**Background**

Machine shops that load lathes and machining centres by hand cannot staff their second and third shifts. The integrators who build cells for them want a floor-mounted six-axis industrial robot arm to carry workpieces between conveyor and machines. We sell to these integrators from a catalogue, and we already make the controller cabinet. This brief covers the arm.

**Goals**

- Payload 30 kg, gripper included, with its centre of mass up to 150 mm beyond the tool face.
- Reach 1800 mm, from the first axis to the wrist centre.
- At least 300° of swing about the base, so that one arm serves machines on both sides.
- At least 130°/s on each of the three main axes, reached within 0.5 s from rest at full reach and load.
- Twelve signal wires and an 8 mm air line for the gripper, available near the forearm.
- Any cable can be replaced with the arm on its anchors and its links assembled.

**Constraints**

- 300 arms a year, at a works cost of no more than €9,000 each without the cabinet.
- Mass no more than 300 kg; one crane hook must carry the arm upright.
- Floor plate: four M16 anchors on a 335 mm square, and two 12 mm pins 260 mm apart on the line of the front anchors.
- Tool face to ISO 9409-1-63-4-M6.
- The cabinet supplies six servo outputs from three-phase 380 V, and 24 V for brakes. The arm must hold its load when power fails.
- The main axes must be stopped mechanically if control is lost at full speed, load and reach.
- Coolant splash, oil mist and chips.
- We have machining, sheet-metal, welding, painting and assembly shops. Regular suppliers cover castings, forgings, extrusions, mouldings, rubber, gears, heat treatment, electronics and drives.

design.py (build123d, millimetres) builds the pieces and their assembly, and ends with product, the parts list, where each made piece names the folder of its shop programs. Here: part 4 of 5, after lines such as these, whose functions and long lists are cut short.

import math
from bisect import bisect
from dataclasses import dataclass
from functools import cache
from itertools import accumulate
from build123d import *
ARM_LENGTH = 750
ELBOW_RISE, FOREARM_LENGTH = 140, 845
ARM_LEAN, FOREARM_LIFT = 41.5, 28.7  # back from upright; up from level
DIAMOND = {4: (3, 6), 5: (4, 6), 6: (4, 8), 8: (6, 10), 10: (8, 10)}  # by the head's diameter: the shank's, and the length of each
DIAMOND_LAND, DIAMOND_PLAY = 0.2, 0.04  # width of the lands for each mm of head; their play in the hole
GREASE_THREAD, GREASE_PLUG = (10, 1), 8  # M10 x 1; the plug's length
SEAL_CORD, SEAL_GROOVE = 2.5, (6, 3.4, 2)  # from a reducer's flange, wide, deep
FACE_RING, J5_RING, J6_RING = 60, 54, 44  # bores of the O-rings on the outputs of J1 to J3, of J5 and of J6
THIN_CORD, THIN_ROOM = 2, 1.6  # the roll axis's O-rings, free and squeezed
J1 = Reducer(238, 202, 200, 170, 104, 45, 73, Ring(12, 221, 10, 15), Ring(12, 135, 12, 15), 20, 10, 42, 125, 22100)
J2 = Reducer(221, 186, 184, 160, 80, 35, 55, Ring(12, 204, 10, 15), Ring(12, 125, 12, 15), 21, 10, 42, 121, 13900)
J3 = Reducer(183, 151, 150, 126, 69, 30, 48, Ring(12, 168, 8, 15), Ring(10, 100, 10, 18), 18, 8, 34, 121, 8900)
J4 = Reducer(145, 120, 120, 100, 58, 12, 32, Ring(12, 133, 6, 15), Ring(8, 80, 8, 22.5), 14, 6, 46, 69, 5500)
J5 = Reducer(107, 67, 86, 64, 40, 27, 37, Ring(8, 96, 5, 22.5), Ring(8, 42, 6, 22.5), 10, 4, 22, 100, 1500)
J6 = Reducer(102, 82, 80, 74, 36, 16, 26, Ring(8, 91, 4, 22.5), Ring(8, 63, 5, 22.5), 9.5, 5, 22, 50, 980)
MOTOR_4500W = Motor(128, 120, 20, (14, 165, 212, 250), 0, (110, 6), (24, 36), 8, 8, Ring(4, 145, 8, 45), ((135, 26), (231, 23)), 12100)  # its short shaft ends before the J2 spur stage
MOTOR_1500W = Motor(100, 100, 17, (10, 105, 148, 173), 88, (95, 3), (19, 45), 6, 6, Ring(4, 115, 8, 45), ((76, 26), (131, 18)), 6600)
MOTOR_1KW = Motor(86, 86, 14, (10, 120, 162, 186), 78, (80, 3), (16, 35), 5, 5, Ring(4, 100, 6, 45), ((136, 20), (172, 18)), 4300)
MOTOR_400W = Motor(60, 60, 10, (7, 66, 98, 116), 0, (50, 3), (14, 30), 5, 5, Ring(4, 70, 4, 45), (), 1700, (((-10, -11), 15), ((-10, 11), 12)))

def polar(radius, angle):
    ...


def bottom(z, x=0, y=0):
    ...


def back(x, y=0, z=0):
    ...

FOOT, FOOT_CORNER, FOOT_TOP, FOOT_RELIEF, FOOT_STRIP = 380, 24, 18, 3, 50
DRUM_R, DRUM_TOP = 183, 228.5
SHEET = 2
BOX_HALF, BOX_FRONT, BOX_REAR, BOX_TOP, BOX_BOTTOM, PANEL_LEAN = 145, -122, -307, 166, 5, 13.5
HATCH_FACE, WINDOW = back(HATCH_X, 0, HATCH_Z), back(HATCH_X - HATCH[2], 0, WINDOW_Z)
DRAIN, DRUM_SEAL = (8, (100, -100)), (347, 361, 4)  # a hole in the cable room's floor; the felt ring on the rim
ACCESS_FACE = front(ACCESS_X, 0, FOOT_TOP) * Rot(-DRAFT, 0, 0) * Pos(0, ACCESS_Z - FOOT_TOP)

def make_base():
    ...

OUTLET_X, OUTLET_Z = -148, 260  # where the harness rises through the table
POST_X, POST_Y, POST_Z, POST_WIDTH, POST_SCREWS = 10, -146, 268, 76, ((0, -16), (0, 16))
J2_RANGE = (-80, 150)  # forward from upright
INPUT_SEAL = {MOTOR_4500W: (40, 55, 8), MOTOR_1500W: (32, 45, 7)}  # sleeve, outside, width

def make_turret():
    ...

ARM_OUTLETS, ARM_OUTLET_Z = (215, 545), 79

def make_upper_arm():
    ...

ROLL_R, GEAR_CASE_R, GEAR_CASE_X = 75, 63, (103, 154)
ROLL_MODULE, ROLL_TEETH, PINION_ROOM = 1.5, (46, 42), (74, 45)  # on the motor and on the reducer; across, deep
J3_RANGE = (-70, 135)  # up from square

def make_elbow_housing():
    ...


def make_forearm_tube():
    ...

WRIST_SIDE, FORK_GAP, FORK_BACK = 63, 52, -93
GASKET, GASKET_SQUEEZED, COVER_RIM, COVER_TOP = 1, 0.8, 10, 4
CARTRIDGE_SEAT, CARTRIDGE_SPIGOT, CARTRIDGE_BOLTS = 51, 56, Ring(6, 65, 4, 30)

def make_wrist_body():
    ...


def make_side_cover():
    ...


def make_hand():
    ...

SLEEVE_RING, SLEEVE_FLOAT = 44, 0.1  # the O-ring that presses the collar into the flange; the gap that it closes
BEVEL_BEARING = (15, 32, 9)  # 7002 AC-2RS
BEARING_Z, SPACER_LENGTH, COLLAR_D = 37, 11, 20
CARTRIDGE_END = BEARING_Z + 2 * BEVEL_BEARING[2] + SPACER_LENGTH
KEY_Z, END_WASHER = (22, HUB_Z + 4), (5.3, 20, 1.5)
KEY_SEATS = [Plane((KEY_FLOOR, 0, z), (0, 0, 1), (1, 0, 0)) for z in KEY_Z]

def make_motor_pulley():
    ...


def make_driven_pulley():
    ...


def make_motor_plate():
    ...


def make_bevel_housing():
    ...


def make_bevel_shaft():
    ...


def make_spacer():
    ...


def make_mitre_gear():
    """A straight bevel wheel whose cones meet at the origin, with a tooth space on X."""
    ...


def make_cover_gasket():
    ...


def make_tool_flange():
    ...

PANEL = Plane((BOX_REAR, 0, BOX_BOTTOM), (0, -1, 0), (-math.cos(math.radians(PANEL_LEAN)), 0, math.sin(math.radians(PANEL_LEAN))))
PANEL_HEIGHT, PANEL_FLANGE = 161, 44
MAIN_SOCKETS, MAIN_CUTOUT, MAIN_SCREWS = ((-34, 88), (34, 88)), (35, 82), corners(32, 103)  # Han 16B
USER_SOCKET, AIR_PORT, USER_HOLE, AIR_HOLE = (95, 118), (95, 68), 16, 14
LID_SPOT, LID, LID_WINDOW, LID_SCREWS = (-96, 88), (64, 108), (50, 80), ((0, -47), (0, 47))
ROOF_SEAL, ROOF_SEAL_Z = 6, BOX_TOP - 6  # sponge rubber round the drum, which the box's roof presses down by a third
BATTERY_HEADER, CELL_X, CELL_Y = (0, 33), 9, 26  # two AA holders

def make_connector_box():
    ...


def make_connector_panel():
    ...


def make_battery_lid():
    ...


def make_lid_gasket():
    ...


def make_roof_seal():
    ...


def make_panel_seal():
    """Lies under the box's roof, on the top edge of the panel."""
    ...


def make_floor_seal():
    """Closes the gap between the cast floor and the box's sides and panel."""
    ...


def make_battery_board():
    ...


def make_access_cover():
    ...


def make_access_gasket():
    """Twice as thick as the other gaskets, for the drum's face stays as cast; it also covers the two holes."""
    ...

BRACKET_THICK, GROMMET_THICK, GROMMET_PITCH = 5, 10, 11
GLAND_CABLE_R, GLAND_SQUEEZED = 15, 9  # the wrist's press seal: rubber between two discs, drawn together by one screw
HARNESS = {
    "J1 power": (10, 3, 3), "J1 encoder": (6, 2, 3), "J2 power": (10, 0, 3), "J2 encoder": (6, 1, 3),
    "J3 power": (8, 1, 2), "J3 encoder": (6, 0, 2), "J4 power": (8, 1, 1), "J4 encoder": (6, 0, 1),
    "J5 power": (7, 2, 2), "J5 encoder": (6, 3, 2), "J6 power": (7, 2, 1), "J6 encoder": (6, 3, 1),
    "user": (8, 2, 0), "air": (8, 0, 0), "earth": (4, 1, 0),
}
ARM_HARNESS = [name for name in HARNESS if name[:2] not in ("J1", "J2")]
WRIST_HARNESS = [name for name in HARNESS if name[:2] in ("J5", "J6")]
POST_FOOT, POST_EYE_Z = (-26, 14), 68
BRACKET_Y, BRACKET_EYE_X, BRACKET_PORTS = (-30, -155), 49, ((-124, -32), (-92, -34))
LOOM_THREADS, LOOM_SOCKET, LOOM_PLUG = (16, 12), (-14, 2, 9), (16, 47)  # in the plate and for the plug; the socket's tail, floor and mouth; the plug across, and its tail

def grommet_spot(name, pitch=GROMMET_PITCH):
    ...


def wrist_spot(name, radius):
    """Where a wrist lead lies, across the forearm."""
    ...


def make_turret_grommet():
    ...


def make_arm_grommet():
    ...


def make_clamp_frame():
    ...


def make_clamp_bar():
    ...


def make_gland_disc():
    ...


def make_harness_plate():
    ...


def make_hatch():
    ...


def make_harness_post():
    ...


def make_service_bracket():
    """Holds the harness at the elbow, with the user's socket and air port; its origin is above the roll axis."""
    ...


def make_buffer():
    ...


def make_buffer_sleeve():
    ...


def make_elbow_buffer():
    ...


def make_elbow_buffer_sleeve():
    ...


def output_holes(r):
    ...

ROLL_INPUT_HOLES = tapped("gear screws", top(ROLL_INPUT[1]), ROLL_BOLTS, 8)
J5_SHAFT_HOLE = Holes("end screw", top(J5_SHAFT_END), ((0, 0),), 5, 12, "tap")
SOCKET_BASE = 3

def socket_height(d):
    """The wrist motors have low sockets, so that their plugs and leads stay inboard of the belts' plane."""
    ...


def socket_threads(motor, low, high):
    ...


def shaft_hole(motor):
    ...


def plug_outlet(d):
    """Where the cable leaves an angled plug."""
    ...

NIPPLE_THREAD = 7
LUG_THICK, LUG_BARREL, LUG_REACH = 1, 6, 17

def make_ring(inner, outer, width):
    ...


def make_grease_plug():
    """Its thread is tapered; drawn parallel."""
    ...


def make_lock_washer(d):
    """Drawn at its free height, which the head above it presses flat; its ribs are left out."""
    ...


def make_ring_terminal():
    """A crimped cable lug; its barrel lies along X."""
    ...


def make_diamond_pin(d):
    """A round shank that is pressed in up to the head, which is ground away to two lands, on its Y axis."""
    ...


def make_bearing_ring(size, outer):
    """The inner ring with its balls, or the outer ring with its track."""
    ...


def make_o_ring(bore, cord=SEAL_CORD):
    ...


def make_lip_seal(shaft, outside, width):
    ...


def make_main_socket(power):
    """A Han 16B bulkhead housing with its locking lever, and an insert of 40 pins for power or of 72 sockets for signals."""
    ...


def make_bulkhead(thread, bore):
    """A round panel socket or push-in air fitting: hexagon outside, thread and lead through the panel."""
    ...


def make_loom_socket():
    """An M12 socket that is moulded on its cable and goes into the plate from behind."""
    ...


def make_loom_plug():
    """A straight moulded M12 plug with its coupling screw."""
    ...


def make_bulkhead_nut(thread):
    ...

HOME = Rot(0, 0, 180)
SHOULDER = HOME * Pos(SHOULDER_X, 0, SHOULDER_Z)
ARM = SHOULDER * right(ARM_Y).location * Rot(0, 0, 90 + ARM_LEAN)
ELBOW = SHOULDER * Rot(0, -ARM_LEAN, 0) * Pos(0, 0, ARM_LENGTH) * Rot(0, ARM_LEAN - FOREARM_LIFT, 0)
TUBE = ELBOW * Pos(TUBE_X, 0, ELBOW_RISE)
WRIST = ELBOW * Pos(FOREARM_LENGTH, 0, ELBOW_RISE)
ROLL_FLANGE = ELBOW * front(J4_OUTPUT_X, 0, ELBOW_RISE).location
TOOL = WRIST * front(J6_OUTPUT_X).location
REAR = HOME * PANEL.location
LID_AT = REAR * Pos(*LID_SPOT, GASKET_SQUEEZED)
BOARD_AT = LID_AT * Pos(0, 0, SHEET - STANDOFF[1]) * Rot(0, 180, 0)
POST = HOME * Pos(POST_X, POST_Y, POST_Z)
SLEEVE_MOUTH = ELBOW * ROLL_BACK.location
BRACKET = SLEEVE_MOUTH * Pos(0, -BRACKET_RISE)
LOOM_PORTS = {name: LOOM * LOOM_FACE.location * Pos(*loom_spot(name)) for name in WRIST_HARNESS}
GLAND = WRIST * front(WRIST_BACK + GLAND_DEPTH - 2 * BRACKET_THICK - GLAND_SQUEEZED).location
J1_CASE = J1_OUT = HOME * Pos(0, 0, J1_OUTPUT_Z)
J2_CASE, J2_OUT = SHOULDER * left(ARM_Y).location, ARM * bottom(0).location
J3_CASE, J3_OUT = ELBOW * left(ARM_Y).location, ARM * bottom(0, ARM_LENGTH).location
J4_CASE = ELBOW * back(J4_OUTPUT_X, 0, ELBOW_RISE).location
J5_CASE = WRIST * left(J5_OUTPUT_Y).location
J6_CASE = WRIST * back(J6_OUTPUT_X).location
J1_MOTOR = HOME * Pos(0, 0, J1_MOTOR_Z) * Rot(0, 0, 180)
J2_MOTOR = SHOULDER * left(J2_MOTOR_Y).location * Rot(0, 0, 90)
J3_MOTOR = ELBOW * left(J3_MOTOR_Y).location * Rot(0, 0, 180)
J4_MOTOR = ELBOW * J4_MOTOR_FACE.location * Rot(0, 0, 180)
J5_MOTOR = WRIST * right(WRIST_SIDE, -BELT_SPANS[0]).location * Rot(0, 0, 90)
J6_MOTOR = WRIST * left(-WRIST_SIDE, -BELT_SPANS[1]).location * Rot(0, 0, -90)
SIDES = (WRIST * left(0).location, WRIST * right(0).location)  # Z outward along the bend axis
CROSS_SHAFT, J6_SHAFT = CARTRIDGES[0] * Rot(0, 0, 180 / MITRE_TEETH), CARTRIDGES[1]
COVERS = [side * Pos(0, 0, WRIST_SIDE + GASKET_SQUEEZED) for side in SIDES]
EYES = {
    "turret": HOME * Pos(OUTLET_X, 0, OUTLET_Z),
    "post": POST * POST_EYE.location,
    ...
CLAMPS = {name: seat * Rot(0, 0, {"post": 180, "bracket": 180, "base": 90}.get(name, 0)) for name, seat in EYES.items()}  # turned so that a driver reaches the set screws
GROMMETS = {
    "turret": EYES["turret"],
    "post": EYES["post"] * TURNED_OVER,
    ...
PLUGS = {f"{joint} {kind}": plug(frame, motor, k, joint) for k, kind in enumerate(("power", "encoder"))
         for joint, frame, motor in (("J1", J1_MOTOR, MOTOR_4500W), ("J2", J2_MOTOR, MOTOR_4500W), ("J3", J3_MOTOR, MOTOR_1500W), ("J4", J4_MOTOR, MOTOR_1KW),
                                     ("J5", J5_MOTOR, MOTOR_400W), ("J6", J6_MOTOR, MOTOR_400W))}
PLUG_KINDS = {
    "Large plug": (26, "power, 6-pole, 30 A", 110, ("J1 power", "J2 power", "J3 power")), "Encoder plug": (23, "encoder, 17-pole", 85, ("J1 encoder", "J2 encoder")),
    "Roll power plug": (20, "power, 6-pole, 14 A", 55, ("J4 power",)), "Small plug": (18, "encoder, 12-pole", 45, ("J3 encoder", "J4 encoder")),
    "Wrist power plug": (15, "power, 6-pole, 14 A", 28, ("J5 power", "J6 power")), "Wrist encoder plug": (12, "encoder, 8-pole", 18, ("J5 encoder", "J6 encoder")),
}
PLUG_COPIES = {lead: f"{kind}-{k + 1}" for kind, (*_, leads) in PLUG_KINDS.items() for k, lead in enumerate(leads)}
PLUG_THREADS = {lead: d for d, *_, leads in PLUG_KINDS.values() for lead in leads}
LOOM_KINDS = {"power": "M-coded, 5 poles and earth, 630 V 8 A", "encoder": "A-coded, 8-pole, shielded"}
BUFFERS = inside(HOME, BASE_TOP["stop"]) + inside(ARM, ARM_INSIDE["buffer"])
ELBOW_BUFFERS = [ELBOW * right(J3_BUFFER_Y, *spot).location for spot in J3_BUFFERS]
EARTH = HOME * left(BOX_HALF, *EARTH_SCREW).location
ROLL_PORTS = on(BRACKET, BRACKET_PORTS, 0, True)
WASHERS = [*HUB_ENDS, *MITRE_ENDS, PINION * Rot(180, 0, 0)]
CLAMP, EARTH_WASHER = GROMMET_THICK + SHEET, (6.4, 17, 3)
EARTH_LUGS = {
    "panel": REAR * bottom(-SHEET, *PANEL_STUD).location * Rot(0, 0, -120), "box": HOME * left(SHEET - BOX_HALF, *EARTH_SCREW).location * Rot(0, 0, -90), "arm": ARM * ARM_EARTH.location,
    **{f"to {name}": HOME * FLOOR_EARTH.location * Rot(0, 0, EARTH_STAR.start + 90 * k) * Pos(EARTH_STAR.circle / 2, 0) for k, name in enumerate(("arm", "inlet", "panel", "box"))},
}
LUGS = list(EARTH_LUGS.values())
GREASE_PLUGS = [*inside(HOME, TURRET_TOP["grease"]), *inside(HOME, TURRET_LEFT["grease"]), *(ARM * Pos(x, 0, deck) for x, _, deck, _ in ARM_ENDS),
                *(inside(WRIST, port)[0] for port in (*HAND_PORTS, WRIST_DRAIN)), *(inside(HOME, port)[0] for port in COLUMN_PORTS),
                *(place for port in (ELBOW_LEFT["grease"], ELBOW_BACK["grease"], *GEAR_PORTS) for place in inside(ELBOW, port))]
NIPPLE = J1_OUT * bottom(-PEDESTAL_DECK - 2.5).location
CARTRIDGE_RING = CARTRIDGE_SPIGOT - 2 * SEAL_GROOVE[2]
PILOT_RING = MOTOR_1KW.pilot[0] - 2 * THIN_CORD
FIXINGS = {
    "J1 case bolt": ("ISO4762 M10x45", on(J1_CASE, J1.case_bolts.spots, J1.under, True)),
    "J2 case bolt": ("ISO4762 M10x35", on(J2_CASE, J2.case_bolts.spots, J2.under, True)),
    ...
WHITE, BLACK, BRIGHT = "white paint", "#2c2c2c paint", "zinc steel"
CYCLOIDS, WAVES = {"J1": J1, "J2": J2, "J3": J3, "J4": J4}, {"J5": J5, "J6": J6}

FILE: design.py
REDUCER_NAMES = {"J1": "cycloidal reducer 160N-125", "J2": "cycloidal reducer 125N-121", "J3": "cycloidal reducer 60N-121", "J4": "hollow single-stage cycloidal reducer 140H-69, 200 Nm, main bearing 1160 Nm",
                 "J5": "strain wave reducer 25-100 with input shaft", "J6": "strain wave reducer 20-50"}
GEAR_SHARE = {"J1": 0.038, "J2": 0.018, "J3": 0.027}  # of a reducer's mass, in its input gear
MOTORS = {"Main": (MOTOR_4500W, "4.5 kW 14.3 Nm"), "Elbow": (MOTOR_1500W, "1.5 kW 4.9 Nm"), "Roll": (MOTOR_1KW, "1 kW 3.2 Nm"), "Wrist": (MOTOR_400W, "400 W 1.27 Nm")}


def made(name, material, finish):
    return {name: {"folder": name.lower().replace(" ", "_"), "material": material, "finish": finish}}


def bought(name, grams, finish="steel", material="steel", threads=()):
    return {"bought": name, "finish": finish, "material": material, "grams": round(grams, 1), **({"threads": list(threads)} if threads else {})}


def diamond_pin(standard):
    d = int(standard.split()[1])
    shank, length = DIAMOND[d]
    return bought(f"hardened diamond pin, shank {shank} m6 x {length}, head {d - DIAMOND_PLAY:g} x {length}", make_diamond_pin(d).volume * 7.85e-3)


def thread(male, d, pitch, z0, z1):
    return [{"male": male, "d": d, "pitch": pitch, "from": [0, 0, z0], "to": [0, 0, z1]}]


def reducer_pieces(joint, r):
    """The parts of a reducer, with their shares of its mass; the O-ring of its pilot is listed with them."""
    name, output = REDUCER_NAMES[joint], output_holes(r)[0].threads()
    if joint in WAVES:
        return {f"{joint} reducer case": bought(name, 0.53 * r.grams, BLACK), f"{joint} reducer output": bought(name, 0.27 * r.grams, threads=output), f"{joint} main bearing": bought(name, 0.045 * r.grams),
                f"{joint} wave generator": bought(name, 0.155 * r.grams, threads=J5_SHAFT_HOLE.threads() * (r is J5)), **({f"{joint} O-ring": bought(name, 1.5, "black rubber", "rubber NBR")} if r is J6 else {})}
    case, carrier, bearing, disc = (r.grams * share for share in ((0.36, 0.36, 0.043, 0.063) if r is J4 else (0.34, 0.396 - GEAR_SHARE[joint], 0.025, 0.083)))
    inputs = ({"J4 input shaft": bought(name, 0.068 * r.grams, threads=ROLL_INPUT_HOLES.threads())} if r is J4 else
              {f"{joint} crank": bought(name, 0.016 * r.grams), f"{joint} input gear": bought(name, GEAR_SHARE[joint] * r.grams)})
    return {f"{joint} reducer case": bought(name, case, WHITE), f"{joint} reducer output": bought(name, carrier, threads=output), f"{joint} main bearing": bought(name, bearing),
            f"{joint} cycloid disc": bought(name, disc), f"{joint} O-ring": bought(name, 3, "black rubber", "rubber NBR"), **inputs}


def motor_pieces(role, motor, rating):
    name, (_, stator, brake, encoder) = f"AC servo motor {rating} 3000 rpm with 24 V brake and absolute encoder", motor.lengths
    return {f"{role} motor stator": bought(name, 0.56 * motor.grams, BLACK, threads=socket_threads(motor, 0, stator)), f"{role} motor brake": bought(name, 0.14 * motor.grams, BLACK, threads=socket_threads(motor, stator, brake)),
            f"{role} motor encoder": bought(name, 0.04 * motor.grams, BLACK, "aluminium", socket_threads(motor, brake, encoder)), f"{role} motor rotor": bought(name, 0.24 * motor.grams, threads=shaft_hole(motor).threads()),
            f"{role} motor bearing": bought(name, 0.01 * motor.grams)}


PIECES = {
    **made("Base", "ductile iron", BLACK), **made("Turret", "ductile iron", WHITE), **made("Upper arm", "ductile iron", WHITE),
    **made("Elbow housing", "aluminium A356", WHITE), **made("Forearm tube", "aluminium A356", WHITE), **made("Wrist body", "aluminium A356", WHITE),
    **made("Hand", "aluminium A356", WHITE), **made("Side cover", "aluminium A356", WHITE), **made("Cover gasket", "rubber NBR", "light grey rubber"),
    **made("Tool flange", "steel C45", "blackened steel"), **made("Roll flange", "aluminium 6061-T6", WHITE), **made("Roll index", "mild steel S235", "blackened steel"),
    **made("Roll pinion", "case-hardening steel 16MnCr5", "steel"), **made("Roll gear", "case-hardening steel 16MnCr5", "steel"), **made("Cable sleeve", "steel C45", "blackened steel"),
    **made("Motor plate", "mild steel S235", "blackened steel"), **made("Motor pulley", "aluminium 6061-T6", "aluminium"), **made("Driven pulley", "aluminium 6061-T6", "aluminium"),
    **made("Bevel housing", "steel C45", "blackened steel"), **made("Bevel shaft", "alloy steel 42CrMo4", "blackened steel"), **made("Spacer", "steel C45", "blackened steel"),
    **made("Connector box", "steel DC01", BLACK), **made("Connector panel", "steel DC01", BLACK), **made("Battery lid", "steel DC01", BLACK), **made("Access cover", "steel DC01", BLACK),
    **made("Harness plate", "steel DC01", WHITE), **made("Harness post", "mild steel S235", WHITE), **made("Service bracket", "mild steel S235", WHITE),
    **made("Turret grommet", "rubber NBR", "light grey rubber"), **made("Arm grommet", "rubber NBR", "light grey rubber"), **made("Battery board", "FR4", "green"),
    **made("Clamp frame", "aluminium 5052-H32", "aluminium"), **made("Clamp bar", "mild steel S235", "blackened steel"), **made("Buffer", "alloy steel 42CrMo4", "blackened steel"),
    **made("Gland disc", "mild steel S235", "blackened steel"), **made("Gland rubber", "rubber NBR", "light grey rubber"),
    **made("Elbow buffer", "alloy steel 42CrMo4", "blackened steel"), **made("Loom plate", "steel DC01", WHITE), **made("Hatch", "mild steel S235", BLACK),
    **made("Lid gasket", "rubber NBR", "black rubber"), **made("Access gasket", "rubber NBR", "black rubber"), **made("Roof seal", "foam", "black rubber"), **made("Floor seal", "foam", "black rubber"),
    **{name: piece for joint, r in (CYCLOIDS | WAVES).items() for name, piece in reducer_pieces(joint, r).items()},
    **{name: piece for role, (motor, rating) in MOTORS.items() for name, piece in motor_pieces(role, motor, rating).items()},
    "Power inlet": bought("power inlet connector Han 16B with male 40-pole insert Han 40 EEE, 500 V 16 A a contact", 260, "grey paint", "aluminium"),
    "Signal socket": bought("connector Han 16B with female 72-pole insert Han 72 DD, 250 V 10 A", 240, "grey paint", "aluminium"),
    "User socket": bought("M16 panel socket, 12-pole, 3 A", 22, "nickel", "brass", thread(True, USER_HOLE, 1, -12, 0)),
    "User socket nut": bought("M16 panel socket, 12-pole, 3 A", 4, "nickel", "brass", thread(False, USER_HOLE, 1, 0, 4)),
    "Air port": bought("push-in bulkhead union for 8 mm tube", 20, "nickel", "brass", thread(True, AIR_HOLE, 1, -12, 0)),
    "Air port nut": bought("push-in bulkhead union for 8 mm tube", 4, "nickel", "brass", thread(False, AIR_HOLE, 1, 0, 4)),
    **{kind: bought(f"keyed right-angle servo plug M{d}, {insert}", grams, BLACK, "zinc", thread(False, d, 1, SOCKET_BASE, socket_height(d))) for kind, (d, insert, grams, _) in PLUG_KINDS.items()},
    **{f"Loom {kind} socket": bought(f"M12 panel socket for rear mounting, {coding}", 20, "nickel", "brass",
                                     thread(True, LOOM_THREADS[0], 1.5, -SHEET, LOOM_SOCKET[2]) + thread(False, LOOM_THREADS[1], 1, *LOOM_SOCKET[1:])) for kind, coding in LOOM_KINDS.items()},
    **{f"Loom {kind} plug": bought(f"straight moulded M12 plug, {coding}", 18, BLACK, "zinc", thread(True, LOOM_THREADS[1], 1, LOOM_SOCKET[1] + 1, LOOM_SOCKET[2])) for kind, coding in LOOM_KINDS.items()},
    "Loom socket nut": bought("lock nut M16 x 1.5", 4, "nickel", "brass", thread(False, LOOM_THREADS[0], 1.5, 0, 4)),
    "Buffer sleeve": bought("polyurethane tube 22 x 26, 90 Shore A, 23 long", 4, "#2c2c2c plastic", "TPU"),
    "Elbow buffer sleeve": bought("polyurethane tube 19.5 x 30, 90 Shore A, 24 long", 12, "#2c2c2c plastic", "TPU"),
    "Panel seal": bought("self-adhesive sponge rubber tape 6 x 4, 282 long", 1, "black rubber", "foam"),
    "Drum seal": bought("oiled felt strip 7 x 4, 1112 long", 11, "dark grey felt", "felt"),
    "Sleeve bush": bought("nylon cable bush for a 28 mm bore", 2, "black plastic", "PA6"),
    "Core plug": bought("cup plug DIN 443 B40", 25, WHITE),
    "Large seal": bought("radial shaft seal 40 x 55 x 8 FKM", 14, "black rubber", "rubber FKM"),
    "Small seal": bought("radial shaft seal 32 x 45 x 7 FKM", 9, "black rubber", "rubber FKM"),
    "Face ring": {"bought": f"ORING {FACE_RING}x{SEAL_CORD}"}, "Sleeve ring": {"bought": f"ORING {SLEEVE_RING}x{THIN_CORD}"}, "Pilot ring": {"bought": f"ORING {PILOT_RING}x{THIN_CORD}"},
    "J5 face ring": {"bought": f"ORING {J5_RING}x{SEAL_CORD}"}, "J6 face ring": {"bought": f"ORING {J6_RING}x{SEAL_CORD}"}, "Cartridge ring": {"bought": f"ORING {CARTRIDGE_RING}x{SEAL_CORD}"},
    "Large gear seal": bought("bonded sealing washer 8.7 x 14 x 1", 0.6), "Small gear seal": bought("bonded sealing washer 6.7 x 11 x 1", 0.4),
    "Grease plug": bought("taper plug DIN 906 M10 x 1", 3.5, BRIGHT, threads=thread(True, *GREASE_THREAD, 0, -GREASE_PLUG)),
    "Grease nipple": bought("angled grease nipple DIN 71412 C M10 x 1", 16, BRIGHT, threads=thread(True, *GREASE_THREAD, 0, -NIPPLE_THREAD)),
    "Earth lug": bought("ring terminal DIN 46237 5-2.5", 1.5, "nickel", "copper"),
    "Lug lock washer": {**bought("ribbed conical spring washer S 5, 5.3 x 9 x 0.6", 0.2, BRIGHT, "spring steel"), "flexible": True},
    "Earth lock washer": {**bought("ribbed conical spring washer S 6, 6.4 x 10 x 0.7", 0.3, BRIGHT, "spring steel"), "flexible": True},
    "J5 belt": bought("toothed belt HTD 400-5M-9", 14, "black rubber", "rubber CR"),
    "J6 belt": bought("toothed belt HTD 535-5M-9", 19, "black rubber", "rubber CR"),
    "Mitre gear": bought("hardened mitre gear, module 1.5, 24 teeth, bore 12 with keyway", 75),
    "Key": bought("parallel key DIN 6885 A 4 x 4 x 8", 1),
    **{f"Bearing {ring} ring": bought("sealed angular-contact ball bearing 7002 AC-2RS, 15 x 32 x 9, matched for light preload", grams) for ring, grams in (("inner", 13), ("outer", 17))},
    "Fork bearing inner ring": bought("sealed ball bearing 6815-2RS, 75 x 95 x 10", 60), "Fork bearing outer ring": bought("sealed ball bearing 6815-2RS, 75 x 95 x 10", 90),
    "Roll bearing inner ring": bought("ball bearing 6808, 40 x 52 x 7", 14), "Roll bearing outer ring": bought("ball bearing 6808, 40 x 52 x 7", 19),
    "Earth washer": bought("heavy washer DIN 7349 6.4 x 17 x 3", 4.5, BRIGHT),
    "End washer": bought("large washer DIN 522 5.3 x 20 x 1.5", 3.5),
    **{name: diamond_pin(standard) if "DIAMOND" in standard else {"bought": standard} for name, (standard, _) in FIXINGS.items()},
}


# ---- Bodies and joints
def copies(name, *numbers):
    return [f"{name}-{n}" for n in numbers]


def every(*names):
    """All the copies of these fasteners."""
    return [f"{name}-{k + 1}" for name in names for k in range(len(FIXINGS[name][1]))]


def clamp_parts(*numbers):
    return [copy for n in numbers for copy in (f"Clamp frame-{n}", f"Clamp bar-{n}", f"Harness plate-{n}", *copies("Clamp screw", 2 * n - 1, 2 * n))]


def plug_parts(*joints):
    return [copy for lead, copy in PLUG_COPIES.items() if lead[:2] in joints]


def buffer_parts(*numbers):
    return [*copies("Buffer", *numbers), *copies("Buffer sleeve", *numbers)]


def case_parts(joint):
    return [f"{joint} reducer case-1", f"{joint} main bearing-1", *[f"{joint} main bearing-2"] * (joint in CYCLOIDS), *[f"{joint} O-ring-1"] * (joint != "J5")]


def output_parts(joint):
    return [f"{joint} reducer output-1", *([] if joint in WAVES else [*copies(f"{joint} cycloid disc", 1, 2), *copies(f"{joint} crank", 1, 2, 3) * (joint != "J4")])]


def motor_parts(role, n=1):
    return [*(f"{role} motor {part}-{n}" for part in ("stator", "brake", "encoder")), *copies(f"{role} motor bearing", 2 * n - 1, 2 * n)]


def shaft_parts(n):
    """What turns with a bevel shaft."""
    return [f"Bevel shaft-{n}", f"Mitre gear-{n}", *(copy for name in ("Key", "Spacer", "Bearing inner ring") for copy in copies(name, 2 * n - 1, 2 * n)),
            *(copy for name in ("End washer", "End screw") for copy in copies(name, n + 1, n + 3))]


LOOM_SOCKET_COPIES, LOOM_PLUG_COPIES = ([f"Loom {kind} {part}-{n}" for kind in LOOM_KINDS for n in (1, 2)] for part in ("socket", "plug"))
LOOM_NUT_COPIES = copies("Loom socket nut", 1, 2, 3, 4)
BODIES = {
    "base": ["Base-1"],
    "turret": ["Turret-1", *case_parts("J1"), *case_parts("J2"), *motor_parts("Main", 1), *motor_parts("Main", 2), *copies("Large seal", 1, 2), *plug_parts("J1", "J2"),
               "Harness post-1", "Turret grommet-1", "Arm grommet-1", *clamp_parts(1, 2), *copies("Grease plug", 1, 2, 3, 11, 12),
               *every("J1 case bolt", "J2 case bolt", "J1 motor screw", "J2 motor screw", "Post screw", "Outlet screw", "Post eye screw")],
    "J1 rotor": ["Main motor rotor-1", "J1 input gear-1", "J1 gear screw-1", "Large gear seal-1"],
    "J2 rotor": ["Main motor rotor-2", "J2 input gear-1", "J2 gear screw-1", "Large gear seal-2"],
    "upper arm": ["Upper arm-1", *output_parts("J2"), *output_parts("J3"), *buffer_parts(2), "Core plug-1", *copies("Arm grommet", 2, 3), *clamp_parts(3, 4),
                  "Earth lug-3", "Lug washer-3", "Lug lock washer-3", "Lug screw-1", *copies("Face ring", 2, 3), *copies("Grease plug", 4, 5), *every("J2 output bolt", "J3 output bolt", "J2 dowel", "J3 dowel", "Arm eye screw")],
    "elbow": ["Elbow housing-1", *case_parts("J3"), *case_parts("J4"), *motor_parts("Elbow"), *motor_parts("Roll"), *copies("Small seal", 1, 2), *plug_parts("J3", "J4"),
              *copies("Elbow buffer", 1, 2), *copies("Elbow buffer sleeve", 1, 2), "Loom plate-1", *LOOM_SOCKET_COPIES, *LOOM_NUT_COPIES, *LOOM_PLUG_COPIES,
              "Service bracket-1", "Arm grommet-4", "Roll bearing outer ring-1", "User socket-2", "User socket nut-2", "Air port-2", "Air port nut-2", "Pilot ring-1", *clamp_parts(5), *copies("Grease plug", *range(13, 19)),
              *every("J3 case bolt", "J4 case screw", "J3 motor screw", "J4 motor screw", "Bracket screw", "Bracket eye screw")],
    "J3 rotor": ["Elbow motor rotor-1", "J3 input gear-1", "J3 gear screw-1", "Small gear seal-1"],
    "J4 rotor": ["Roll motor rotor-1", "Roll pinion-1", "End washer-6", "End screw-6"],
    "J4 input": ["J4 input shaft-1", "Roll gear-1", "Roll bearing inner ring-1", *every("Roll gear screw")],
    "forearm": ["Forearm tube-1", "Wrist body-1", "Roll flange-1", "Roll index-1", "Cable sleeve-1", "Sleeve ring-1", *output_parts("J4"), *case_parts("J5"), *motor_parts("Wrist", 1), *motor_parts("Wrist", 2),
                *copies("Motor plate", 1, 2), *copies("Side cover", 1, 2), *copies("Cover gasket", 1, 2), "J5 belt-1", "J6 belt-1", "Fork bearing outer ring-1",
                "Grease plug-10", "Sleeve bush-1", *copies("Gland disc", 1, 2), "Gland rubber-1", "Gland screw-1", "Gland nut-1", *plug_parts("J5", "J6"),
                *every("J4 output screw", "J4 dowel", "Tube dowel", "Neck dowel", "Tube bolt", "Neck screw", "Index screw", "J5 case screw", "J5 motor screw", "J6 motor screw",
                       "J5 plate screw", "J6 plate screw", "Left cover screw", "Right cover screw")],
    "J5 rotor": ["Wrist motor rotor-1", "Motor pulley-1", "Pulley screw-1"],
    "J6 rotor": ["Wrist motor rotor-2", "Motor pulley-2", "Pulley screw-2"],
    "J5 input": ["J5 wave generator-1", "Driven pulley-1", "End washer-1", "End screw-1"],
    "hand": ["Hand-1", *output_parts("J5"), *case_parts("J6"), *copies("Bevel housing", 1, 2), *copies("Bearing outer ring", 1, 2, 3, 4), "Fork bearing inner ring-1",
             "J5 face ring-1", *copies("Cartridge ring", 1, 2), *copies("Grease plug", 6, 7, 8, 9), *every("J5 output screw", "J5 dowel", "J6 case screw", "Cross housing screw", "J6 housing screw")],
    "cross shaft": [*shaft_parts(1), "Driven pulley-2"],
    "J6 input": [*shaft_parts(2), "J6 wave generator-1"],
    "flange": ["Tool flange-1", "J6 face ring-1", *output_parts("J6"), *every("J6 output screw", "J6 dowel")],
}
PRESSED = {
    "Base-1": ["J1 dowel-1", "Buffer-1"], "Turret-1": copies("Large seal", 1, 2), "Upper arm-1": ["J2 dowel-1", "J3 dowel-1", "Core plug-1", "Buffer-2"],
    "Elbow housing-1": [*copies("Small seal", 1, 2), *copies("Elbow buffer", 1, 2)], **{f"Elbow buffer-{n}": [f"Elbow buffer sleeve-{n}"] for n in (1, 2)},
    "Roll gear-1": ["Roll bearing inner ring-1"], "Cable sleeve-1": ["Sleeve bush-1"], "Gland disc-2": ["Gland nut-1"],
    "Roll flange-1": ["J4 dowel-1", "Tube dowel-1"], "Wrist body-1": ["Neck dowel-1", "Gland rubber-1"], "Hand-1": ["J5 dowel-1"], "Tool flange-1": ["J6 dowel-1"],
    "Bevel housing-1": ["Fork bearing inner ring-1"], "Bevel shaft-1": copies("Bearing inner ring", 1, 2), "Bevel shaft-2": copies("Bearing inner ring", 3, 4),
    "Connector panel-1": [*every("Left panel nut", "Right panel nut", "Socket nut"), "Earth stud-1"], "Connector box-1": ["Earth nut-1", "Earth stud-2"], "Battery lid-1": every("Standoff"),
}
JOINS = [[copy, seat, "press"] for seat, pressed in PRESSED.items() for copy in pressed]
JOINS += [["Drum seal-1", "Base-1", "glue"], ["Floor seal-1", "Base-1", "glue"], ["Roof seal-1", "Base-1", "glue"], ["Panel seal-1", "Connector box-1", "glue"]]  # self-adhesive


def point(frame, x=0, y=0, z=0):
    return [round(v, 4) for v in (frame * Pos(x, y, z)).position]


def way(frame, x=0, y=0, z=1):
    return [round(v, 6) for v in ((frame * Pos(x, y, z)).position - frame.position).normalized()]


def hinge(name, carrier, moves, frame, turn=1, limits=None, pose=0):
    """A hinge on the frame's Z; the limits are the controller's, and the pose is where it stands between them."""
    return {"name": name, "type": "hinge", "on": carrier, "moves": moves, "at": point(frame), "axis": way(frame, z=turn), **({"range": [round(v - pose, 1) for v in limits]} if limits else {})}


JOINTS = [
    hinge("J1", "base", "turret", J1_CASE, 1, (-165, 165)),
    hinge("J2", "turret", "upper arm", J2_CASE, 1, J2_RANGE, -ARM_LEAN),
    hinge("J3", "upper arm", "elbow", J3_CASE, -1, J3_RANGE, FOREARM_LIFT - ARM_LEAN),
    hinge("J4", "elbow", "forearm", J4_CASE, -1, (-180, 180)),
    hinge("J5", "forearm", "hand", SIDES[0], -1, (-120, 120)),
    hinge("J6", "hand", "flange", J6_CASE, -1, (-360, 360)),
    hinge("J1 motor", "turret", "J1 rotor", J1_MOTOR), hinge("J2 motor", "turret", "J2 rotor", J2_MOTOR), hinge("J3 motor", "elbow", "J3 rotor", J3_MOTOR, -1),
    hinge("J4 input", "elbow", "J4 input", J4_CASE, -1), hinge("J4 motor", "elbow", "J4 rotor", J4_MOTOR, -1),
    hinge("J5 input", "forearm", "J5 input", J5_CASE, -1), hinge("J5 motor", "forearm", "J5 rotor", J5_MOTOR),
    hinge("J6 input", "hand", "J6 input", J6_SHAFT * Pos(0, 0, CARTRIDGE_SEAT)), hinge("J6 cross shaft", "hand", "cross shaft", CROSS_SHAFT * Pos(0, 0, CARTRIDGE_SEAT)), hinge("J6 motor", "forearm", "J6 rotor", J6_MOTOR, -1),
]
COUPLES = [
    {"follows": "J1 motor", "drive": "J1", "ratio": -J1.ratio, "between": ["J1 input gear-1", "J1 crank-1"], "unit": True},
    {"follows": "J2 motor", "drive": "J2", "ratio": J2.ratio, "between": ["J2 input gear-1", "J2 crank-1"], "unit": True},
    {"follows": "J3 motor", "drive": "J3", "ratio": -J3.ratio, "between": ["J3 input gear-1", "J3 crank-1"], "unit": True},
    {"follows": "J4 input", "drive": "J4", "ratio": -J4.ratio, "between": ["J4 input shaft-1", "J4 cycloid disc-1"], "unit": True},
    {"follows": "J4 motor", "drive": "J4 input", "ratio": -ROLL_TEETH[1] / ROLL_TEETH[0], "between": ["Roll pinion-1", "Roll gear-1"]},
    {"follows": "J5 input", "drive": "J5", "ratio": -J5.ratio, "between": ["J5 wave generator-1", "J5 reducer output-1"], "unit": True},
    {"follows": "J5 motor", "drive": "J5 input", "between": ["Motor pulley-1", "Driven pulley-1"], "belt": "J5 belt-1"},
    {"follows": "J6 input", "drive": "J6", "ratio": -J6.ratio, "between": ["J6 wave generator-1", "J6 reducer output-1"], "unit": True},
    {"follows": "J6 cross shaft", "drive": "J6 input", "ratio": -1, "between": ["Mitre gear-1", "Mitre gear-2"]},
    # The J6 motor also turns with J5, 1.25 times its angle, which the controller adds
    {"follows": "J6 motor", "drive": "J6 cross shaft", "between": ["Motor pulley-2", "Driven pulley-2"], "belt": "J6 belt-1"},
]


def drive(joint, role, n, rated, peak, speed, **more):
    return {"joint": joint, "by": [f"{role} motor stator-{n}", f"{role} motor rotor-{n}"], "rated": rated, "peak": peak, "speed": speed, "brake": True, **more}


# Torques are the lower of what motor and reducer give; speeds are those of 3000 rpm.
DRIVES = [drive("J1", "Main", 1, 1400, 4000, 144), drive("J2", "Main", 2, 1225, 3060, 149), drive("J3", "Elbow", 1, 500, 1500, 149),
          drive("J4", "Roll", 1, 150, 450, 285), drive("J5", "Wrist", 1, 87, 204, 144), drive("J6", "Wrist", 2, 33, 73, 288, **{"with": "J5"})]

SHOW = [
    {"move": {"J1": -85, "J2": 70, "J3": 15, "J5": -62}, "seconds": 1.4},
    {"move": {"J2": 92, "J3": 5, "J5": -32, "J6": 90}, "seconds": 0.8},
    {"move": {"J2": 55, "J3": 12, "J5": -70}, "seconds": 0.7},
    {"move": {"J1": 85, "J2": 62, "J3": 8, "J4": 90, "J5": 60, "J6": -180}, "seconds": 1.7},
    {"move": {"J2": 84, "J3": 45, "J4": 180, "J5": -15}, "seconds": 0.9},
    {"move": {"J1": 0, "J2": 0, "J3": 0, "J4": 0, "J5": 0, "J6": 0}, "seconds": 1.5},
]


# ---- Order of assembly
def put(names, frame=HOME, side=1, travel=60):
    """A step in which the copies come in along the frame's Z."""
    return {"put": [names] if isinstance(names, str) else names, "from": way(frame, z=side), "travel": travel}


def fix(name, *numbers, travel=60):
    """A step in which fasteners of one job go in, each from its head."""
    return put(copies(name, *numbers) or every(name), FIXINGS[name][1][numbers[0] - 1 if numbers else 0], 1, travel)


def fix_sideways(name, frame, back_off):
    """Screws that are brought in from the side, toward the frame's X, and then driven home."""
    outward = lambda place: way(frame, 0, *tuple((frame.inverse() * place).position)[1:])
    return [{"put": [copy], "path": [[back_off * v for v in way(place)], [90 * v for v in outward(place)]]} for copy, place in zip(every(name), FIXINGS[name][1])]


def group(name, first, *steps):
    return {"group": name, "steps": [{"put": [first] if isinstance(first, str) else first}, *steps]}


def unit(joint, *more):
    return [*case_parts(joint), *output_parts(joint), *more]


def whole(role, n=1):
    return [*motor_parts(role, n), f"{role} motor rotor-{n}"]


def geared_motor(joint, role, n, frame, seal):
    return group(f"{joint} drive", whole(role, n), put(f"{joint} input gear-1", frame, -1), put(seal, frame, -1, 100), fix(f"{joint} gear screw", travel=100))


def grease_plugs(*numbers):
    return [put(f"Grease plug-{n}", GREASE_PLUGS[n - 1], 1, 20) for n in numbers]


def earthed(*numbers):
    """The steps of these earth points: the first two are studs, the others screws."""
    stack = lambda n: (f"Earth lug-{n}", f"Lug washer-{n}", f"Lug lock washer-{n}", f"Lug nut-{n}" if n <= 2 else f"Lug screw-{n - 2}")
    return [put(copy, LUGS[n - 1], 1, 15) for n in numbers for copy in stack(n)]


def end_clamp(n, travel=40):
    return put(f"End washer-{n}", WASHERS[n - 1], 1, travel), fix("End screw", n, travel=travel)


def buffered(n):
    return group(f"buffer {n}", f"Buffer-{n}", put(f"Buffer sleeve-{n}", BUFFERS[n - 1], -1, 70)), put(f"@buffer {n}", BUFFERS[n - 1])

def elbow_buffered(n):
    return put(f"Elbow buffer-{n}", ELBOW_BUFFERS[n - 1], 1, 70), put(f"Elbow buffer sleeve-{n}", ELBOW_BUFFERS[n - 1], 1, 30)


def cartridge(name, n, shaft, *more):
    inner, outer = 2 * n - 1, 2 * n
    bearing = lambda k: [f"Bearing inner ring-{k}", f"Bearing outer ring-{k}"]
    return group(name, f"Bevel housing-{n}", *more, put(f"Cartridge ring-{n}", shaft, -1, 20), put(bearing(inner), shaft, -1, 20), put(f"Bevel shaft-{n}", shaft, -1), put(f"Spacer-{inner}", shaft), put(bearing(outer), shaft), put(f"Spacer-{outer}", shaft),
                 put(copies("Key", inner, outer), shaft * KEY_SEATS[0].location, 1, 40), put(f"Mitre gear-{n}", shaft, -1, 30), *end_clamp(n + 3))


def wrist_drive(joint, n):
    side = SIDES[n - 1]
    return [group(f"{joint} drive", whole("Wrist", n), put(f"Motor plate-{n}", side), fix(f"{joint} motor screw", travel=130), put(f"Motor pulley-{n}", side), fix("Pulley screw", n, travel=20)),
            put(f"@{joint} drive", side, 1, 140), fix(f"{joint} plate screw")]


def eye(name, grommet, screws, *numbers):
    """The steps of a harness clamp."""
    frame, n = CLAMPS[name], list(CLAMPS).index(name) + 1
    return (put(f"Clamp frame-{n}", frame, 1, 20), put(f"Clamp bar-{n}", frame, 1, 20), put(grommet, frame, 1, 20), put(f"Harness plate-{n}", frame, 1, 20),
            fix(screws, *numbers, travel=25), fix("Clamp screw", 2 * n - 1, 2 * n, travel=20))


def plugged(*joints):
    return [put(copy, PLUGS[lead], 1, 15) for lead, copy in PLUG_COPIES.items() if lead[:2] in joints]


# The base stands on an open stand until J1 is bolted. The diamond pins are pressed into the bare pieces, on an anvil, with their lands along the bolt circle.
ORDER = [
    {"put": ["Base-1"]}, put("J1 dowel-1", J1_OUT), put(["Face ring-1", "Drum seal-1", "Floor seal-1"]), put("Roof seal-1", HOME * back(0).location),
    group("turret", "Turret-1", put("Large seal-1", J1_MOTOR), put("Large seal-2", J2_MOTOR), put(unit("J1"), J1_CASE, -1), fix("J1 case bolt"), put(unit("J2"), J2_CASE, -1), fix("J2 case bolt"), *grease_plugs(1, 2, 3, 11, 12)),
    put("@turret", travel=150), fix("J1 output bolt", travel=160), put("Grease nipple-1", NIPPLE, 1, 130), *buffered(1),
    geared_motor("J1", "Main", 1, J1_MOTOR, "Large gear seal-1"), put("@J1 drive", J1_MOTOR, 1, 260), fix("J1 motor screw", travel=280),
    geared_motor("J2", "Main", 2, J2_MOTOR, "Large gear seal-2"), put("@J2 drive", J2_MOTOR, 1, 150), fix("J2 motor screw", travel=280),
    group("upper arm", "Upper arm-1", put(every("J2 dowel", "J3 dowel"), ARM, -1), put(["Core plug-1", *copies("Face ring", 2, 3)], ARM, -1), *buffered(2), *earthed(3)),
    put("@upper arm", ARM), fix("J2 output bolt", travel=90),
    group("elbow", "Elbow housing-1", put("Small seal-1", J3_MOTOR), put("Small seal-2", J4_CASE, -1, 90), put(unit("J3"), J3_CASE, -1), fix("J3 case bolt"), *elbow_buffered(1), *elbow_buffered(2),
          group("J4 reducer", unit("J4", "J4 input shaft-1"), put("Roll gear-1", J4_CASE), fix("Roll gear screw"), put(["Roll bearing inner ring-1", "Roll bearing outer ring-1"], J4_CASE, 1, 20)),
          put("@J4 reducer", J4_CASE, -1, 90), fix("J4 case screw"),
          group("sleeve", "Cable sleeve-1", put("Sleeve ring-1", J4_CASE, 1, 140)), put("@sleeve", J4_CASE, -1, 140), put("Sleeve bush-1", SLEEVE_MOUTH, 1, 20),
          group("roll flange", "Roll flange-1", put("J4 dowel-1", ROLL_FLANGE, -1), put("Tube dowel-1", ROLL_FLANGE), put("Roll index-1", FIXINGS["Index screw"][1][0]), fix("Index screw")), put("@roll flange", ROLL_FLANGE), fix("J4 output screw"),
          geared_motor("J3", "Elbow", 1, J3_MOTOR, "Small gear seal-1"), put("@J3 drive", J3_MOTOR, 1, 120), fix("J3 motor screw", travel=200), *grease_plugs(*range(13, 19)), put("Pilot ring-1", J4_MOTOR),
          group("J4 drive", whole("Roll"), put("Roll pinion-1", J4_MOTOR, -1), *end_clamp(6)), put("@J4 drive", J4_MOTOR), fix("J4 motor screw", travel=220)),
    put("@elbow", J3_CASE), fix("J3 output bolt", travel=90), *grease_plugs(4, 5),
    put("Forearm tube-1", ROLL_FLANGE), fix("Tube bolt", travel=260),
    group("wrist", "Wrist body-1", put("Neck dowel-1", J4_CASE), *grease_plugs(10), group("hand", "Hand-1", put(["J5 dowel-1", "J5 face ring-1"], J5_CASE), *grease_plugs(6, 7, 8, 9)), put("@hand", J6_SHAFT, 1, 130),
          put(unit("J5", "J5 wave generator-1"), J5_CASE), fix("J5 output screw", travel=120),
          cartridge("cross shaft", 1, CROSS_SHAFT, put(["Fork bearing inner ring-1", "Fork bearing outer ring-1"], CROSS_SHAFT, -1, 30)), put("@cross shaft", CROSS_SHAFT, 1, 70), fix("Cross housing screw"), fix("J5 case screw"),
          cartridge("J6 shaft", 2, J6_SHAFT), put("@J6 shaft", J6_SHAFT, 1, 90), fix("J6 housing screw"),
          put(unit("J6", "J6 wave generator-1"), J6_SHAFT), fix("J6 case screw"), *end_clamp(3),
          group("tool flange", "Tool flange-1", put(["J6 dowel-1", "J6 face ring-1"], TOOL, -1)), put("@tool flange", TOOL), fix("J6 output screw"),
          put("Driven pulley-1", SIDES[0]), *end_clamp(1), put("Driven pulley-2", SIDES[1]), *end_clamp(2), *wrist_drive("J5", 1), *wrist_drive("J6", 2),
          group("gland", "Gland disc-2", fix("Gland nut", travel=10), put("Gland rubber-1", GLAND, -1, 20), put("Gland disc-1", GLAND, -1, 20), fix("Gland screw", travel=30)), put("@gland", GLAND, -1, 40)),
    put("@wrist", ROLL_FLANGE), *fix_sideways("Neck screw", TUBE, 27), *plugged("J5", "J6"),
    *[{"put": [f"{joint} belt-1"], "in_place": "wound"} for joint in WAVES],  # endless: each is slipped over both pulleys, and tensioned by sliding the motor plate
    *[step for n, hand in ((1, "Left"), (2, "Right")) for step in (put(f"Cover gasket-{n}", SIDES[n - 1]), put(f"Side cover-{n}", SIDES[n - 1]), fix(f"{hand} cover screw"))],
    group("post", "Harness post-1", *eye("post", "Arm grommet-1", "Post eye screw")), put("@post", travel=20), fix("Post screw", travel=20),
    group("bracket", "Service bracket-1", put(["User socket-2", "Air port-2"], BRACKET, -1, 20), put(["User socket nut-2", "Air port nut-2"], BRACKET, 1, 20)),
    put("@bracket", BRACKET, 1, 20), put("Loom plate-1", BRACKET, 1, 10), fix("Bracket screw", travel=20),
    put(LOOM_SOCKET_COPIES, LOOM_PORTS["J5 power"], -1, 15), put(LOOM_NUT_COPIES, LOOM_PORTS["J5 power"], 1, 15),
    # The J1 loop goes in through the hand hole with its hose on, and its plugs rise one by one through the turret's outlet
    *eye("turret", "Turret grommet-1", "Outlet screw"), put("Hatch-1", EYES["base"], 1, 20), fix("Hatch screw", travel=20), *eye("base", "Turret grommet-2", "Base eye screw"),
    *eye("lower arm", "Arm grommet-2", "Arm eye screw", 1, 2, 3, 4), *eye("upper arm", "Arm grommet-3", "Arm eye screw", 5, 6, 7, 8),
    *eye("bracket", "Arm grommet-4", "Bracket eye screw"), *plugged(*CYCLOIDS),
    *[{"put": LOOM_PLUG_COPIES[row::2], "path": [[10 * v for v in way(LOOM_PORTS["J5 power"])], [90 * v for v in way(ELBOW)]]} for row in (0, 1)],
    *earthed(4, 5, 6, 7),
    group("box", "Connector box-1", put("Panel seal-1", HOME, -1, 20), fix("Earth nut", travel=10), put("Earth washer-1", EARTH), put("Earth lock washer-1", EARTH), fix("Earth bolt"),
          put("Earth stud-2", EARTH_LUGS["box"], -1, 15), *earthed(2)),
    put("@box", HOME * back(0).location, 1, 200), fix("Left box screw"), fix("Right box screw"),
    group("panel", "Connector panel-1", fix("Left panel nut", travel=10), fix("Right panel nut", travel=10), fix("Socket nut", travel=10), put(["Power inlet-1", "Signal socket-1"], REAR), fix("Socket screw"),
          put(["User socket-1", "Air port-1"], REAR), put(["User socket nut-1", "Air port nut-1"], REAR, -1, 20), put("Earth stud-1", REAR, 1, 15), *earthed(1)),
    put("@panel", HOME * back(0).location, 1, 90), fix("Left panel screw"), fix("Right panel screw"),
    group("battery", "Battery lid-1", put(every("Standoff"), LID_AT, 1, 15), put("Battery board-1", BOARD_AT), fix("Board screw")), put("Lid gasket-1", REAR), put("@battery", REAR), fix("Lid screw"),
    put("Access gasket-1", HOME * ACCESS_FACE), put("Access cover-1", HOME * ACCESS_FACE), fix("Access screw"),
]


# ---- Harness
# Across J1, J2 and J3 the bundle runs packed in a greased steel-spring hose with a fabric skin, which is tied to it at both ends, between two clamps.
# In the drum the hose lies round the pedestal and turns back on itself at radius 75, between the drum's wall and the reducer: 7.7 diameters for the 8 mm cables, 8.7 for the 10 mm.
LOOP_R, LOOP_Z, LOOP_ANGLES = 147.5, (44, 194), (152, 118, 84, 50)
HOSE, HOSE_PITCH = 48, 8.5


def at(carrier, frame, spot, heading):
    """A point of a cable, with its direction."""
    return [carrier, point(frame, *spot), way(frame, *heading)]


def station(carrier, frame, spot, heading, across, pitch=HOSE_PITCH):
    """A section of the bundle: across is the way that the grommets' columns count."""
    heading = Vector(heading).normalized()
    return carrier, frame * Plane(spot, Vector(across) - heading * heading.dot(Vector(across)), heading).location, pitch


def in_loop(carrier, angle, z, onward, up=0):
    return station(carrier, HOME, (*polar(LOOP_R, angle), z), (*polar(onward, angle - 90), up), (*polar(-1, angle), 0))


def grommet(carrier, name):
    """Where the bundle enters and leaves a clamp."""
    return [(carrier, GROMMETS[name] * Pos(0, 0, z), GROMMET_PITCH) for z in (0, GROMMET_THICK)]


def bundled(name, stations):
    return [at(carrier, frame, (*grommet_spot(name, pitch), 0), (0, 0, 1)) for carrier, frame, pitch in stations]


def hose(stations):
    return {"d": HOSE, "finish": "light grey fabric", "through": [at(carrier, frame, (0, 0, 0), (0, 0, 1)) for carrier, frame, _ in stations]}


J1_LOOP = [*[in_loop("base", angle, LOOP_Z[0], 1) for angle in LOOP_ANGLES], in_loop("base", LOOP_ANGLES[-1] - 28, sum(LOOP_Z) / 2, 0, 1),
           *[in_loop("turret", angle, LOOP_Z[1], -1) for angle in LOOP_ANGLES[::-1]]]
J2_LOOP = [station("turret", HOME, (16, POST_Y - 1, POST_Z + POST_EYE_Z), (1, -0.05, 0), (0, 1, 0)), station("turret", HOME, (125, -186, 358), (0.85, -0.3, 0.45), (0, 1, 0)),
           station("turret", SHOULDER, (0, -215, 0), (-0.1, 0, 1), (0, 1, 0)), station("upper arm", ARM, (ARM_OUTLETS[0] - 56, 0, 146), (1, 0, 0), (0, 0, -1))]
J3_LOOP = [station("upper arm", ARM, (ARM_OUTLETS[1] + 56, 0, 146), (1, 0, 0), (0, 0, -1)), station("upper arm", ARM, (ARM_LENGTH, 0, 150), (1, 0, 0), (0, 0, -1)),
           station("elbow", ELBOW, (32, -236, 118), (0.5, 0.3, 0.8), (0.5, 0.7, -0.4))]
THROUGH_BASE = [*grommet("base", "base"), *J1_LOOP, *grommet("turret", "turret")]
THROUGH_ARM = [
    station("turret", HOME, (OUTLET_X + 4, -62, 332), (0.2, -1, 0.1), (1, 0, 0), GROMMET_PITCH), station("turret", HOME, (-62, POST_Y, POST_Z + POST_EYE_Z), (1, 0, 0), (0, 1, 0), GROMMET_PITCH),
    *grommet("turret", "post"), *J2_LOOP, *grommet("upper arm", "lower arm"),
    *[station("upper arm", ARM, (x, 0, 25), (1, 0, 0), (0, 0, -1), GROMMET_PITCH) for x in (ARM_OUTLETS[0] + 54, ARM_OUTLETS[1] - 54)], *grommet("upper arm", "upper arm"),
]
TO_ELBOW = [*J3_LOOP, *grommet("elbow", "bracket")]


def from_panel(name):
    """Where a cable starts, behind its socket."""
    if name == "earth":
        return [on_lug("to arm", 1), at("base", HOME, (-218, -58, 37), (0, 0, 1)), at("base", HOME, (-237, -32, 83), (-0.3, 1, 0.5))]
    if name in ("user", "air"):
        return [at("base", REAR, (*(USER_SOCKET if name == "user" else AIR_PORT), -12), (0, 0, -1))]
    (u, v), k = MAIN_SOCKETS["power" in name], int(name[1]) - 1
    return [at("base", REAR, (u + 12 * (k % 2) - 6, v + 12 * (k // 2) - 18, -18), (0, 0, -1))]


def to_plug(carrier, name):
    return at(carrier, PLUGS[name], plug_outlet(PLUG_THREADS[name]), (-1, 0, 0))


def on_lug(name, heading):
    """The end of an earth lead in the barrel of a lug."""
    return at("upper arm" if name == "arm" else "base", EARTH_LUGS[name], (LUG_REACH, 0, LUG_BARREL / 2), (heading, 0, 0))


def on_elbow(*ways):
    return [at("elbow", ELBOW, spot, heading) for spot, heading in ways]


def round_column(low, high):
    """The way of a J2 cable: round the column and the buttress, in the open, so that it is laid with its plug on."""
    return [at("turret", HOME, (-122, 56, low), (0.6, 0.8, 0)), at("turret", HOME, (-20, 104, (2 * low + high) / 3), (1, 0.15, (high - low) / 200)), at("turret", HOME, (86, 126, high), (1, 0.1, 0.3))]


def wrist_lead(name):
    """A lead of the wrist's loom: from its plug at the elbow through the sleeve and the tube, where it twists, and the press seal; then over the motors and out to its plug under a side cover."""
    (i, j), (u, v), motor = wrist_spot(name, 6.4), wrist_spot(name, GLAND_CABLE_R), J5_MOTOR if "J5" in name else J6_MOTOR
    end = (WRIST.inverse() * PLUGS[name]).position
    middle, out = (WRIST.inverse() * motor).position.X, math.copysign(1, end.Y)
    x = middle + math.copysign(5, end.X - middle)
    y, turn = out * (16 - (x - middle)), end.Y + out * (plug_outlet(PLUG_THREADS[name])[2] - 23)
    route = [at("elbow", LOOM_PORTS[name], (0, 0, LOOM_PLUG[1]), (0, 0, 1)), at("elbow", ELBOW, (GEAR_CASE_X[0], i, ELBOW_RISE + j), (1, 0, 0)),
             at("forearm", TUBE, (10, i, j), (1, 0, 0)), *[at("forearm", GLAND, (u, v, z), (0, 0, 1)) for z in (0, 2 * BRACKET_THICK + GLAND_SQUEEZED)],
             at("forearm", WRIST, (-246, y, 37), (1, 0, 0)), at("forearm", WRIST, (x - 30, y, 38), (1, 0, 0)), at("forearm", WRIST, (x, turn, 39), (0, out, 0)), to_plug("forearm", name)]
    return {"d": HARNESS[name][0], "finish": "black rubber", "through": route}


BRANCHES = {
    "J1 power": [to_plug("turret", "J1 power")],
    "J1 encoder": [at("turret", HOME, (-98, 44, 470), (0.2, 0, 1)), to_plug("turret", "J1 encoder")],
    "J2 power": [*round_column(324, 378), to_plug("turret", "J2 power")],
    "J2 encoder": [*round_column(312, 330), at("turret", HOME, (146, 176, 362), (0.3, 1, 0.3)), to_plug("turret", "J2 encoder")],
    "J3 power": [*on_elbow(((26, -110, 153), (-0.6, 1, 0)), ((-21, -53, 143), (-1, 1, -0.6)), ((-71, 2, 84), (-0.5, 0.9, -1))), to_plug("elbow", "J3 power")],
    "J3 encoder": [*on_elbow(((15, -112, 151), (-0.6, 1, 0)), ((-29, -58, 136), (-0.7, 1, -0.9)), ((-71, 32, 70), (-0.3, 1, -0.4))), to_plug("elbow", "J3 encoder")],
    "J4 power": [*on_elbow(((30, -105, 169), (-0.3, 1, 0.2)), ((21, -45, 178), (0, 1, 0.1))), to_plug("elbow", "J4 power")],
    "J4 encoder": [*on_elbow(((17, -106, 171), (-0.4, 1, 0.2)), ((-16, -41, 178), (-0.5, 1, 0))), to_plug("elbow", "J4 encoder")],
    **{name: [at("elbow", port, (0, 0, LOOM_SOCKET[0]), (0, 0, 1))] for name, port in LOOM_PORTS.items()},
    "user": [at("elbow", ROLL_PORTS[0], (0, 0, -12), (0, 0, 1))],
    "air": [*on_elbow(((47, -112, 188), (0.6, 1, 0.4))), at("elbow", ROLL_PORTS[1], (0, 0, -12), (0, 0, 1))],
    "earth": [at("upper arm", ARM, (ARM_OUTLETS[1] - 22, -24, 103), (-1, 0, -0.2)), on_lug("arm", -1)],
}


def cable(name):
    colour = {"air": "blue plastic", "earth": "green plastic"}.get(name, "black rubber")
    stations = THROUGH_BASE + THROUGH_ARM * (name in ARM_HARNESS) + TO_ELBOW * (name in ARM_HARNESS and name != "earth")
    return {"d": HARNESS[name][0], "finish": colour, "through": [*from_panel(name), *bundled(name, stations), *BRANCHES[name]]}


def earth_lead(*route):
    return {"d": 3, "finish": "green plastic", "through": list(route)}


def backup_lead(colour, side):
    """A lead from the battery board's header to the signal socket; its loop lets the lid come out."""
    (x, y), (u, v) = BATTERY_HEADER, MAIN_SOCKETS[0]
    loop = [at("base", REAR, (-96 + side, 105, -75), (0, -1, -0.3)), at("base", REAR, (-80, 55 + side, -80), (1, 0, 0)), at("base", REAR, (-58 - side, 100, -62), (0.3, 1, 0.3))]
    return {"d": 1.6, "finish": f"{colour} plastic", "through": [at("base", BOARD_AT, (x + side, y, 8), (0, 0, 1)), *loop, at("base", REAR, (u - side, v + 24, -18), (0, 0, 1))]}


CABLES = [
    *[cable(name) for name in HARNESS], *[wrist_lead(name) for name in WRIST_HARNESS], hose(J1_LOOP), hose(J2_LOOP), hose(J3_LOOP),
    earth_lead(on_lug("to inlet", 1), at("base", HOME, (-279, -61, 31), (0, 0, 1)), at("base", HOME, (-252, -62, 46), (1, 0, 0.1)), at("base", HOME, (-241, -47, 50), (0, 1, 0.2)),
               at("base", REAR, (MAIN_SOCKETS[1][0], MAIN_SOCKETS[1][1] - 28, -18), (0, 0, 1))),
    earth_lead(on_lug("to panel", 1), at("base", HOME, (-279, -119, 31), (0, 0, 1)), at("base", HOME, (-256, -104, 84), (0.2, 0.5, 1)), at("base", HOME, (-268, -70, 92), (-0.7, 0.7, -0.5)), on_lug("panel", -1)),
    earth_lead(on_lug("to box", 1), at("base", HOME, (-221, -119, 31), (0, 0, 1)), at("base", HOME, (-226, -112, 82), (0, 0, 1)), at("base", HOME, (-228, -126, 96), (-0.1, -1, 0)), on_lug("box", -1)),
    backup_lead("red", -1), backup_lead("black", 1),
]


if __name__ == "__main__":
    side_cover, gasket, harness_plate, arm_grommet = make_side_cover(), make_cover_gasket(), make_harness_plate(), make_arm_grommet()
    motor_plate, motor_pulley, driven_pulley = make_motor_plate(), make_motor_pulley(), make_driven_pulley()
    bevel_housing, bevel_shaft, mitre_gear, spacer = make_bevel_housing(), make_bevel_shaft(), make_mitre_gear(), make_spacer()
    inner_ring, outer_ring = make_bearing_ring(BEVEL_BEARING, False), make_bearing_ring(BEVEL_BEARING, True)
    buffer, buffer_sleeve, washer = make_buffer(), make_buffer_sleeve(), make_ring(*END_WASHER)
    turret_grommet, clamp_frame, clamp_bar, gland_disc = make_turret_grommet(), make_clamp_frame(), make_clamp_bar(), make_gland_disc()
    large_seal, small_seal = make_lip_seal(*INPUT_SEAL[MOTOR_4500W]), make_lip_seal(*INPUT_SEAL[MOTOR_1500W])
    user_socket, user_nut, air_port, air_nut = make_bulkhead(USER_HOLE, 12), make_bulkhead_nut(USER_HOLE), make_bulkhead(AIR_HOLE, 8), make_bulkhead_nut(AIR_HOLE)
    grease_plug, face_ring, cartridge_ring, earth_lug = make_grease_plug(), make_o_ring(FACE_RING), make_o_ring(CARTRIDGE_RING), make_ring_terminal()
    elbow_buffer, elbow_sleeve, lock_washer = make_elbow_buffer(), make_elbow_buffer_sleeve(), make_lock_washer(5)
    loom_socket, loom_nut, loom_plug = make_loom_socket(), make_bulkhead_nut(LOOM_THREADS[0]), make_loom_plug()
    shafts = (CROSS_SHAFT, J6_SHAFT)
    bearing_places = [shaft * Pos(0, 0, z) for shaft in shafts for z in (BEARING_Z, CARTRIDGE_END - BEVEL_BEARING[2])]

    assembly = Compound(children=[
        HOME * make_base(),  # Base-1
        HOME * make_turret(),  # Turret-1
        ARM * make_upper_arm(),  # Upper arm-1
        ELBOW * make_elbow_housing(),  # Elbow housing-1
        TUBE * make_forearm_tube(),  # Forearm tube-1
        WRIST * make_wrist_body(),  # Wrist body-1
        WRIST * make_hand(),  # Hand-1
        TOOL * make_tool_flange(),  # Tool flange-1
        *[place * side_cover for place in COVERS],  # Side cover
        *[side * Pos(0, 0, WRIST_SIDE) * gasket for side in SIDES],  # Cover gasket

        HOME * make_connector_box(),  # Connector box-1
        REAR * make_connector_panel(),  # Connector panel-1
        LID_AT * make_battery_lid(),  # Battery lid-1
        BOARD_AT * make_battery_board(),  # Battery board-1
        HOME * ACCESS_FACE * Pos(0, 0, 2 * GASKET_SQUEEZED) * make_access_cover(),  # Access cover-1
        HOME * ACCESS_FACE * make_access_gasket(),  # Access gasket-1
        HOME * HATCH_FACE.location * make_hatch(),  # Hatch-1
        REAR * Pos(*LID_SPOT) * make_lid_gasket(),  # Lid gasket-1
        HOME * Pos(0, 0, ROOF_SEAL_Z) * make_roof_seal(),  # Roof seal-1
        HOME * Pos(PANEL.from_local_coords((0, PANEL_HEIGHT, 0)).X, 0, BOX_TOP - SHEET) * make_panel_seal(),  # Panel seal-1
        HOME * Pos(0, 0, FOOT_TOP) * make_floor_seal(),  # Floor seal-1
        HOME * Pos(0, 0, DRUM_TOP) * make_ring(*DRUM_SEAL),  # Drum seal-1
        REAR * Pos(*MAIN_SOCKETS[0]) * Rot(0, 0, 180) * make_main_socket(False),  # Signal socket-1
        REAR * Pos(*MAIN_SOCKETS[1]) * make_main_socket(True),  # Power inlet-1
        EARTH * make_ring(*EARTH_WASHER),  # Earth washer-1
        *[place * user_socket for place in (REAR * Pos(*USER_SOCKET), ROLL_PORTS[0])],  # User socket
        *[place * user_nut for place in (REAR * bottom(-SHEET, *USER_SOCKET).location, BRACKET * Pos(*BRACKET_PORTS[0], BRACKET_THICK))],  # User socket nut
        *[place * air_port for place in (REAR * Pos(*AIR_PORT), ROLL_PORTS[1])],  # Air port
        *[place * air_nut for place in (REAR * bottom(-SHEET, *AIR_PORT).location, BRACKET * Pos(*BRACKET_PORTS[1], BRACKET_THICK))],  # Air port nut
        POST * make_harness_post(),  # Harness post-1
        BRACKET * make_service_bracket(),  # Service bracket-1
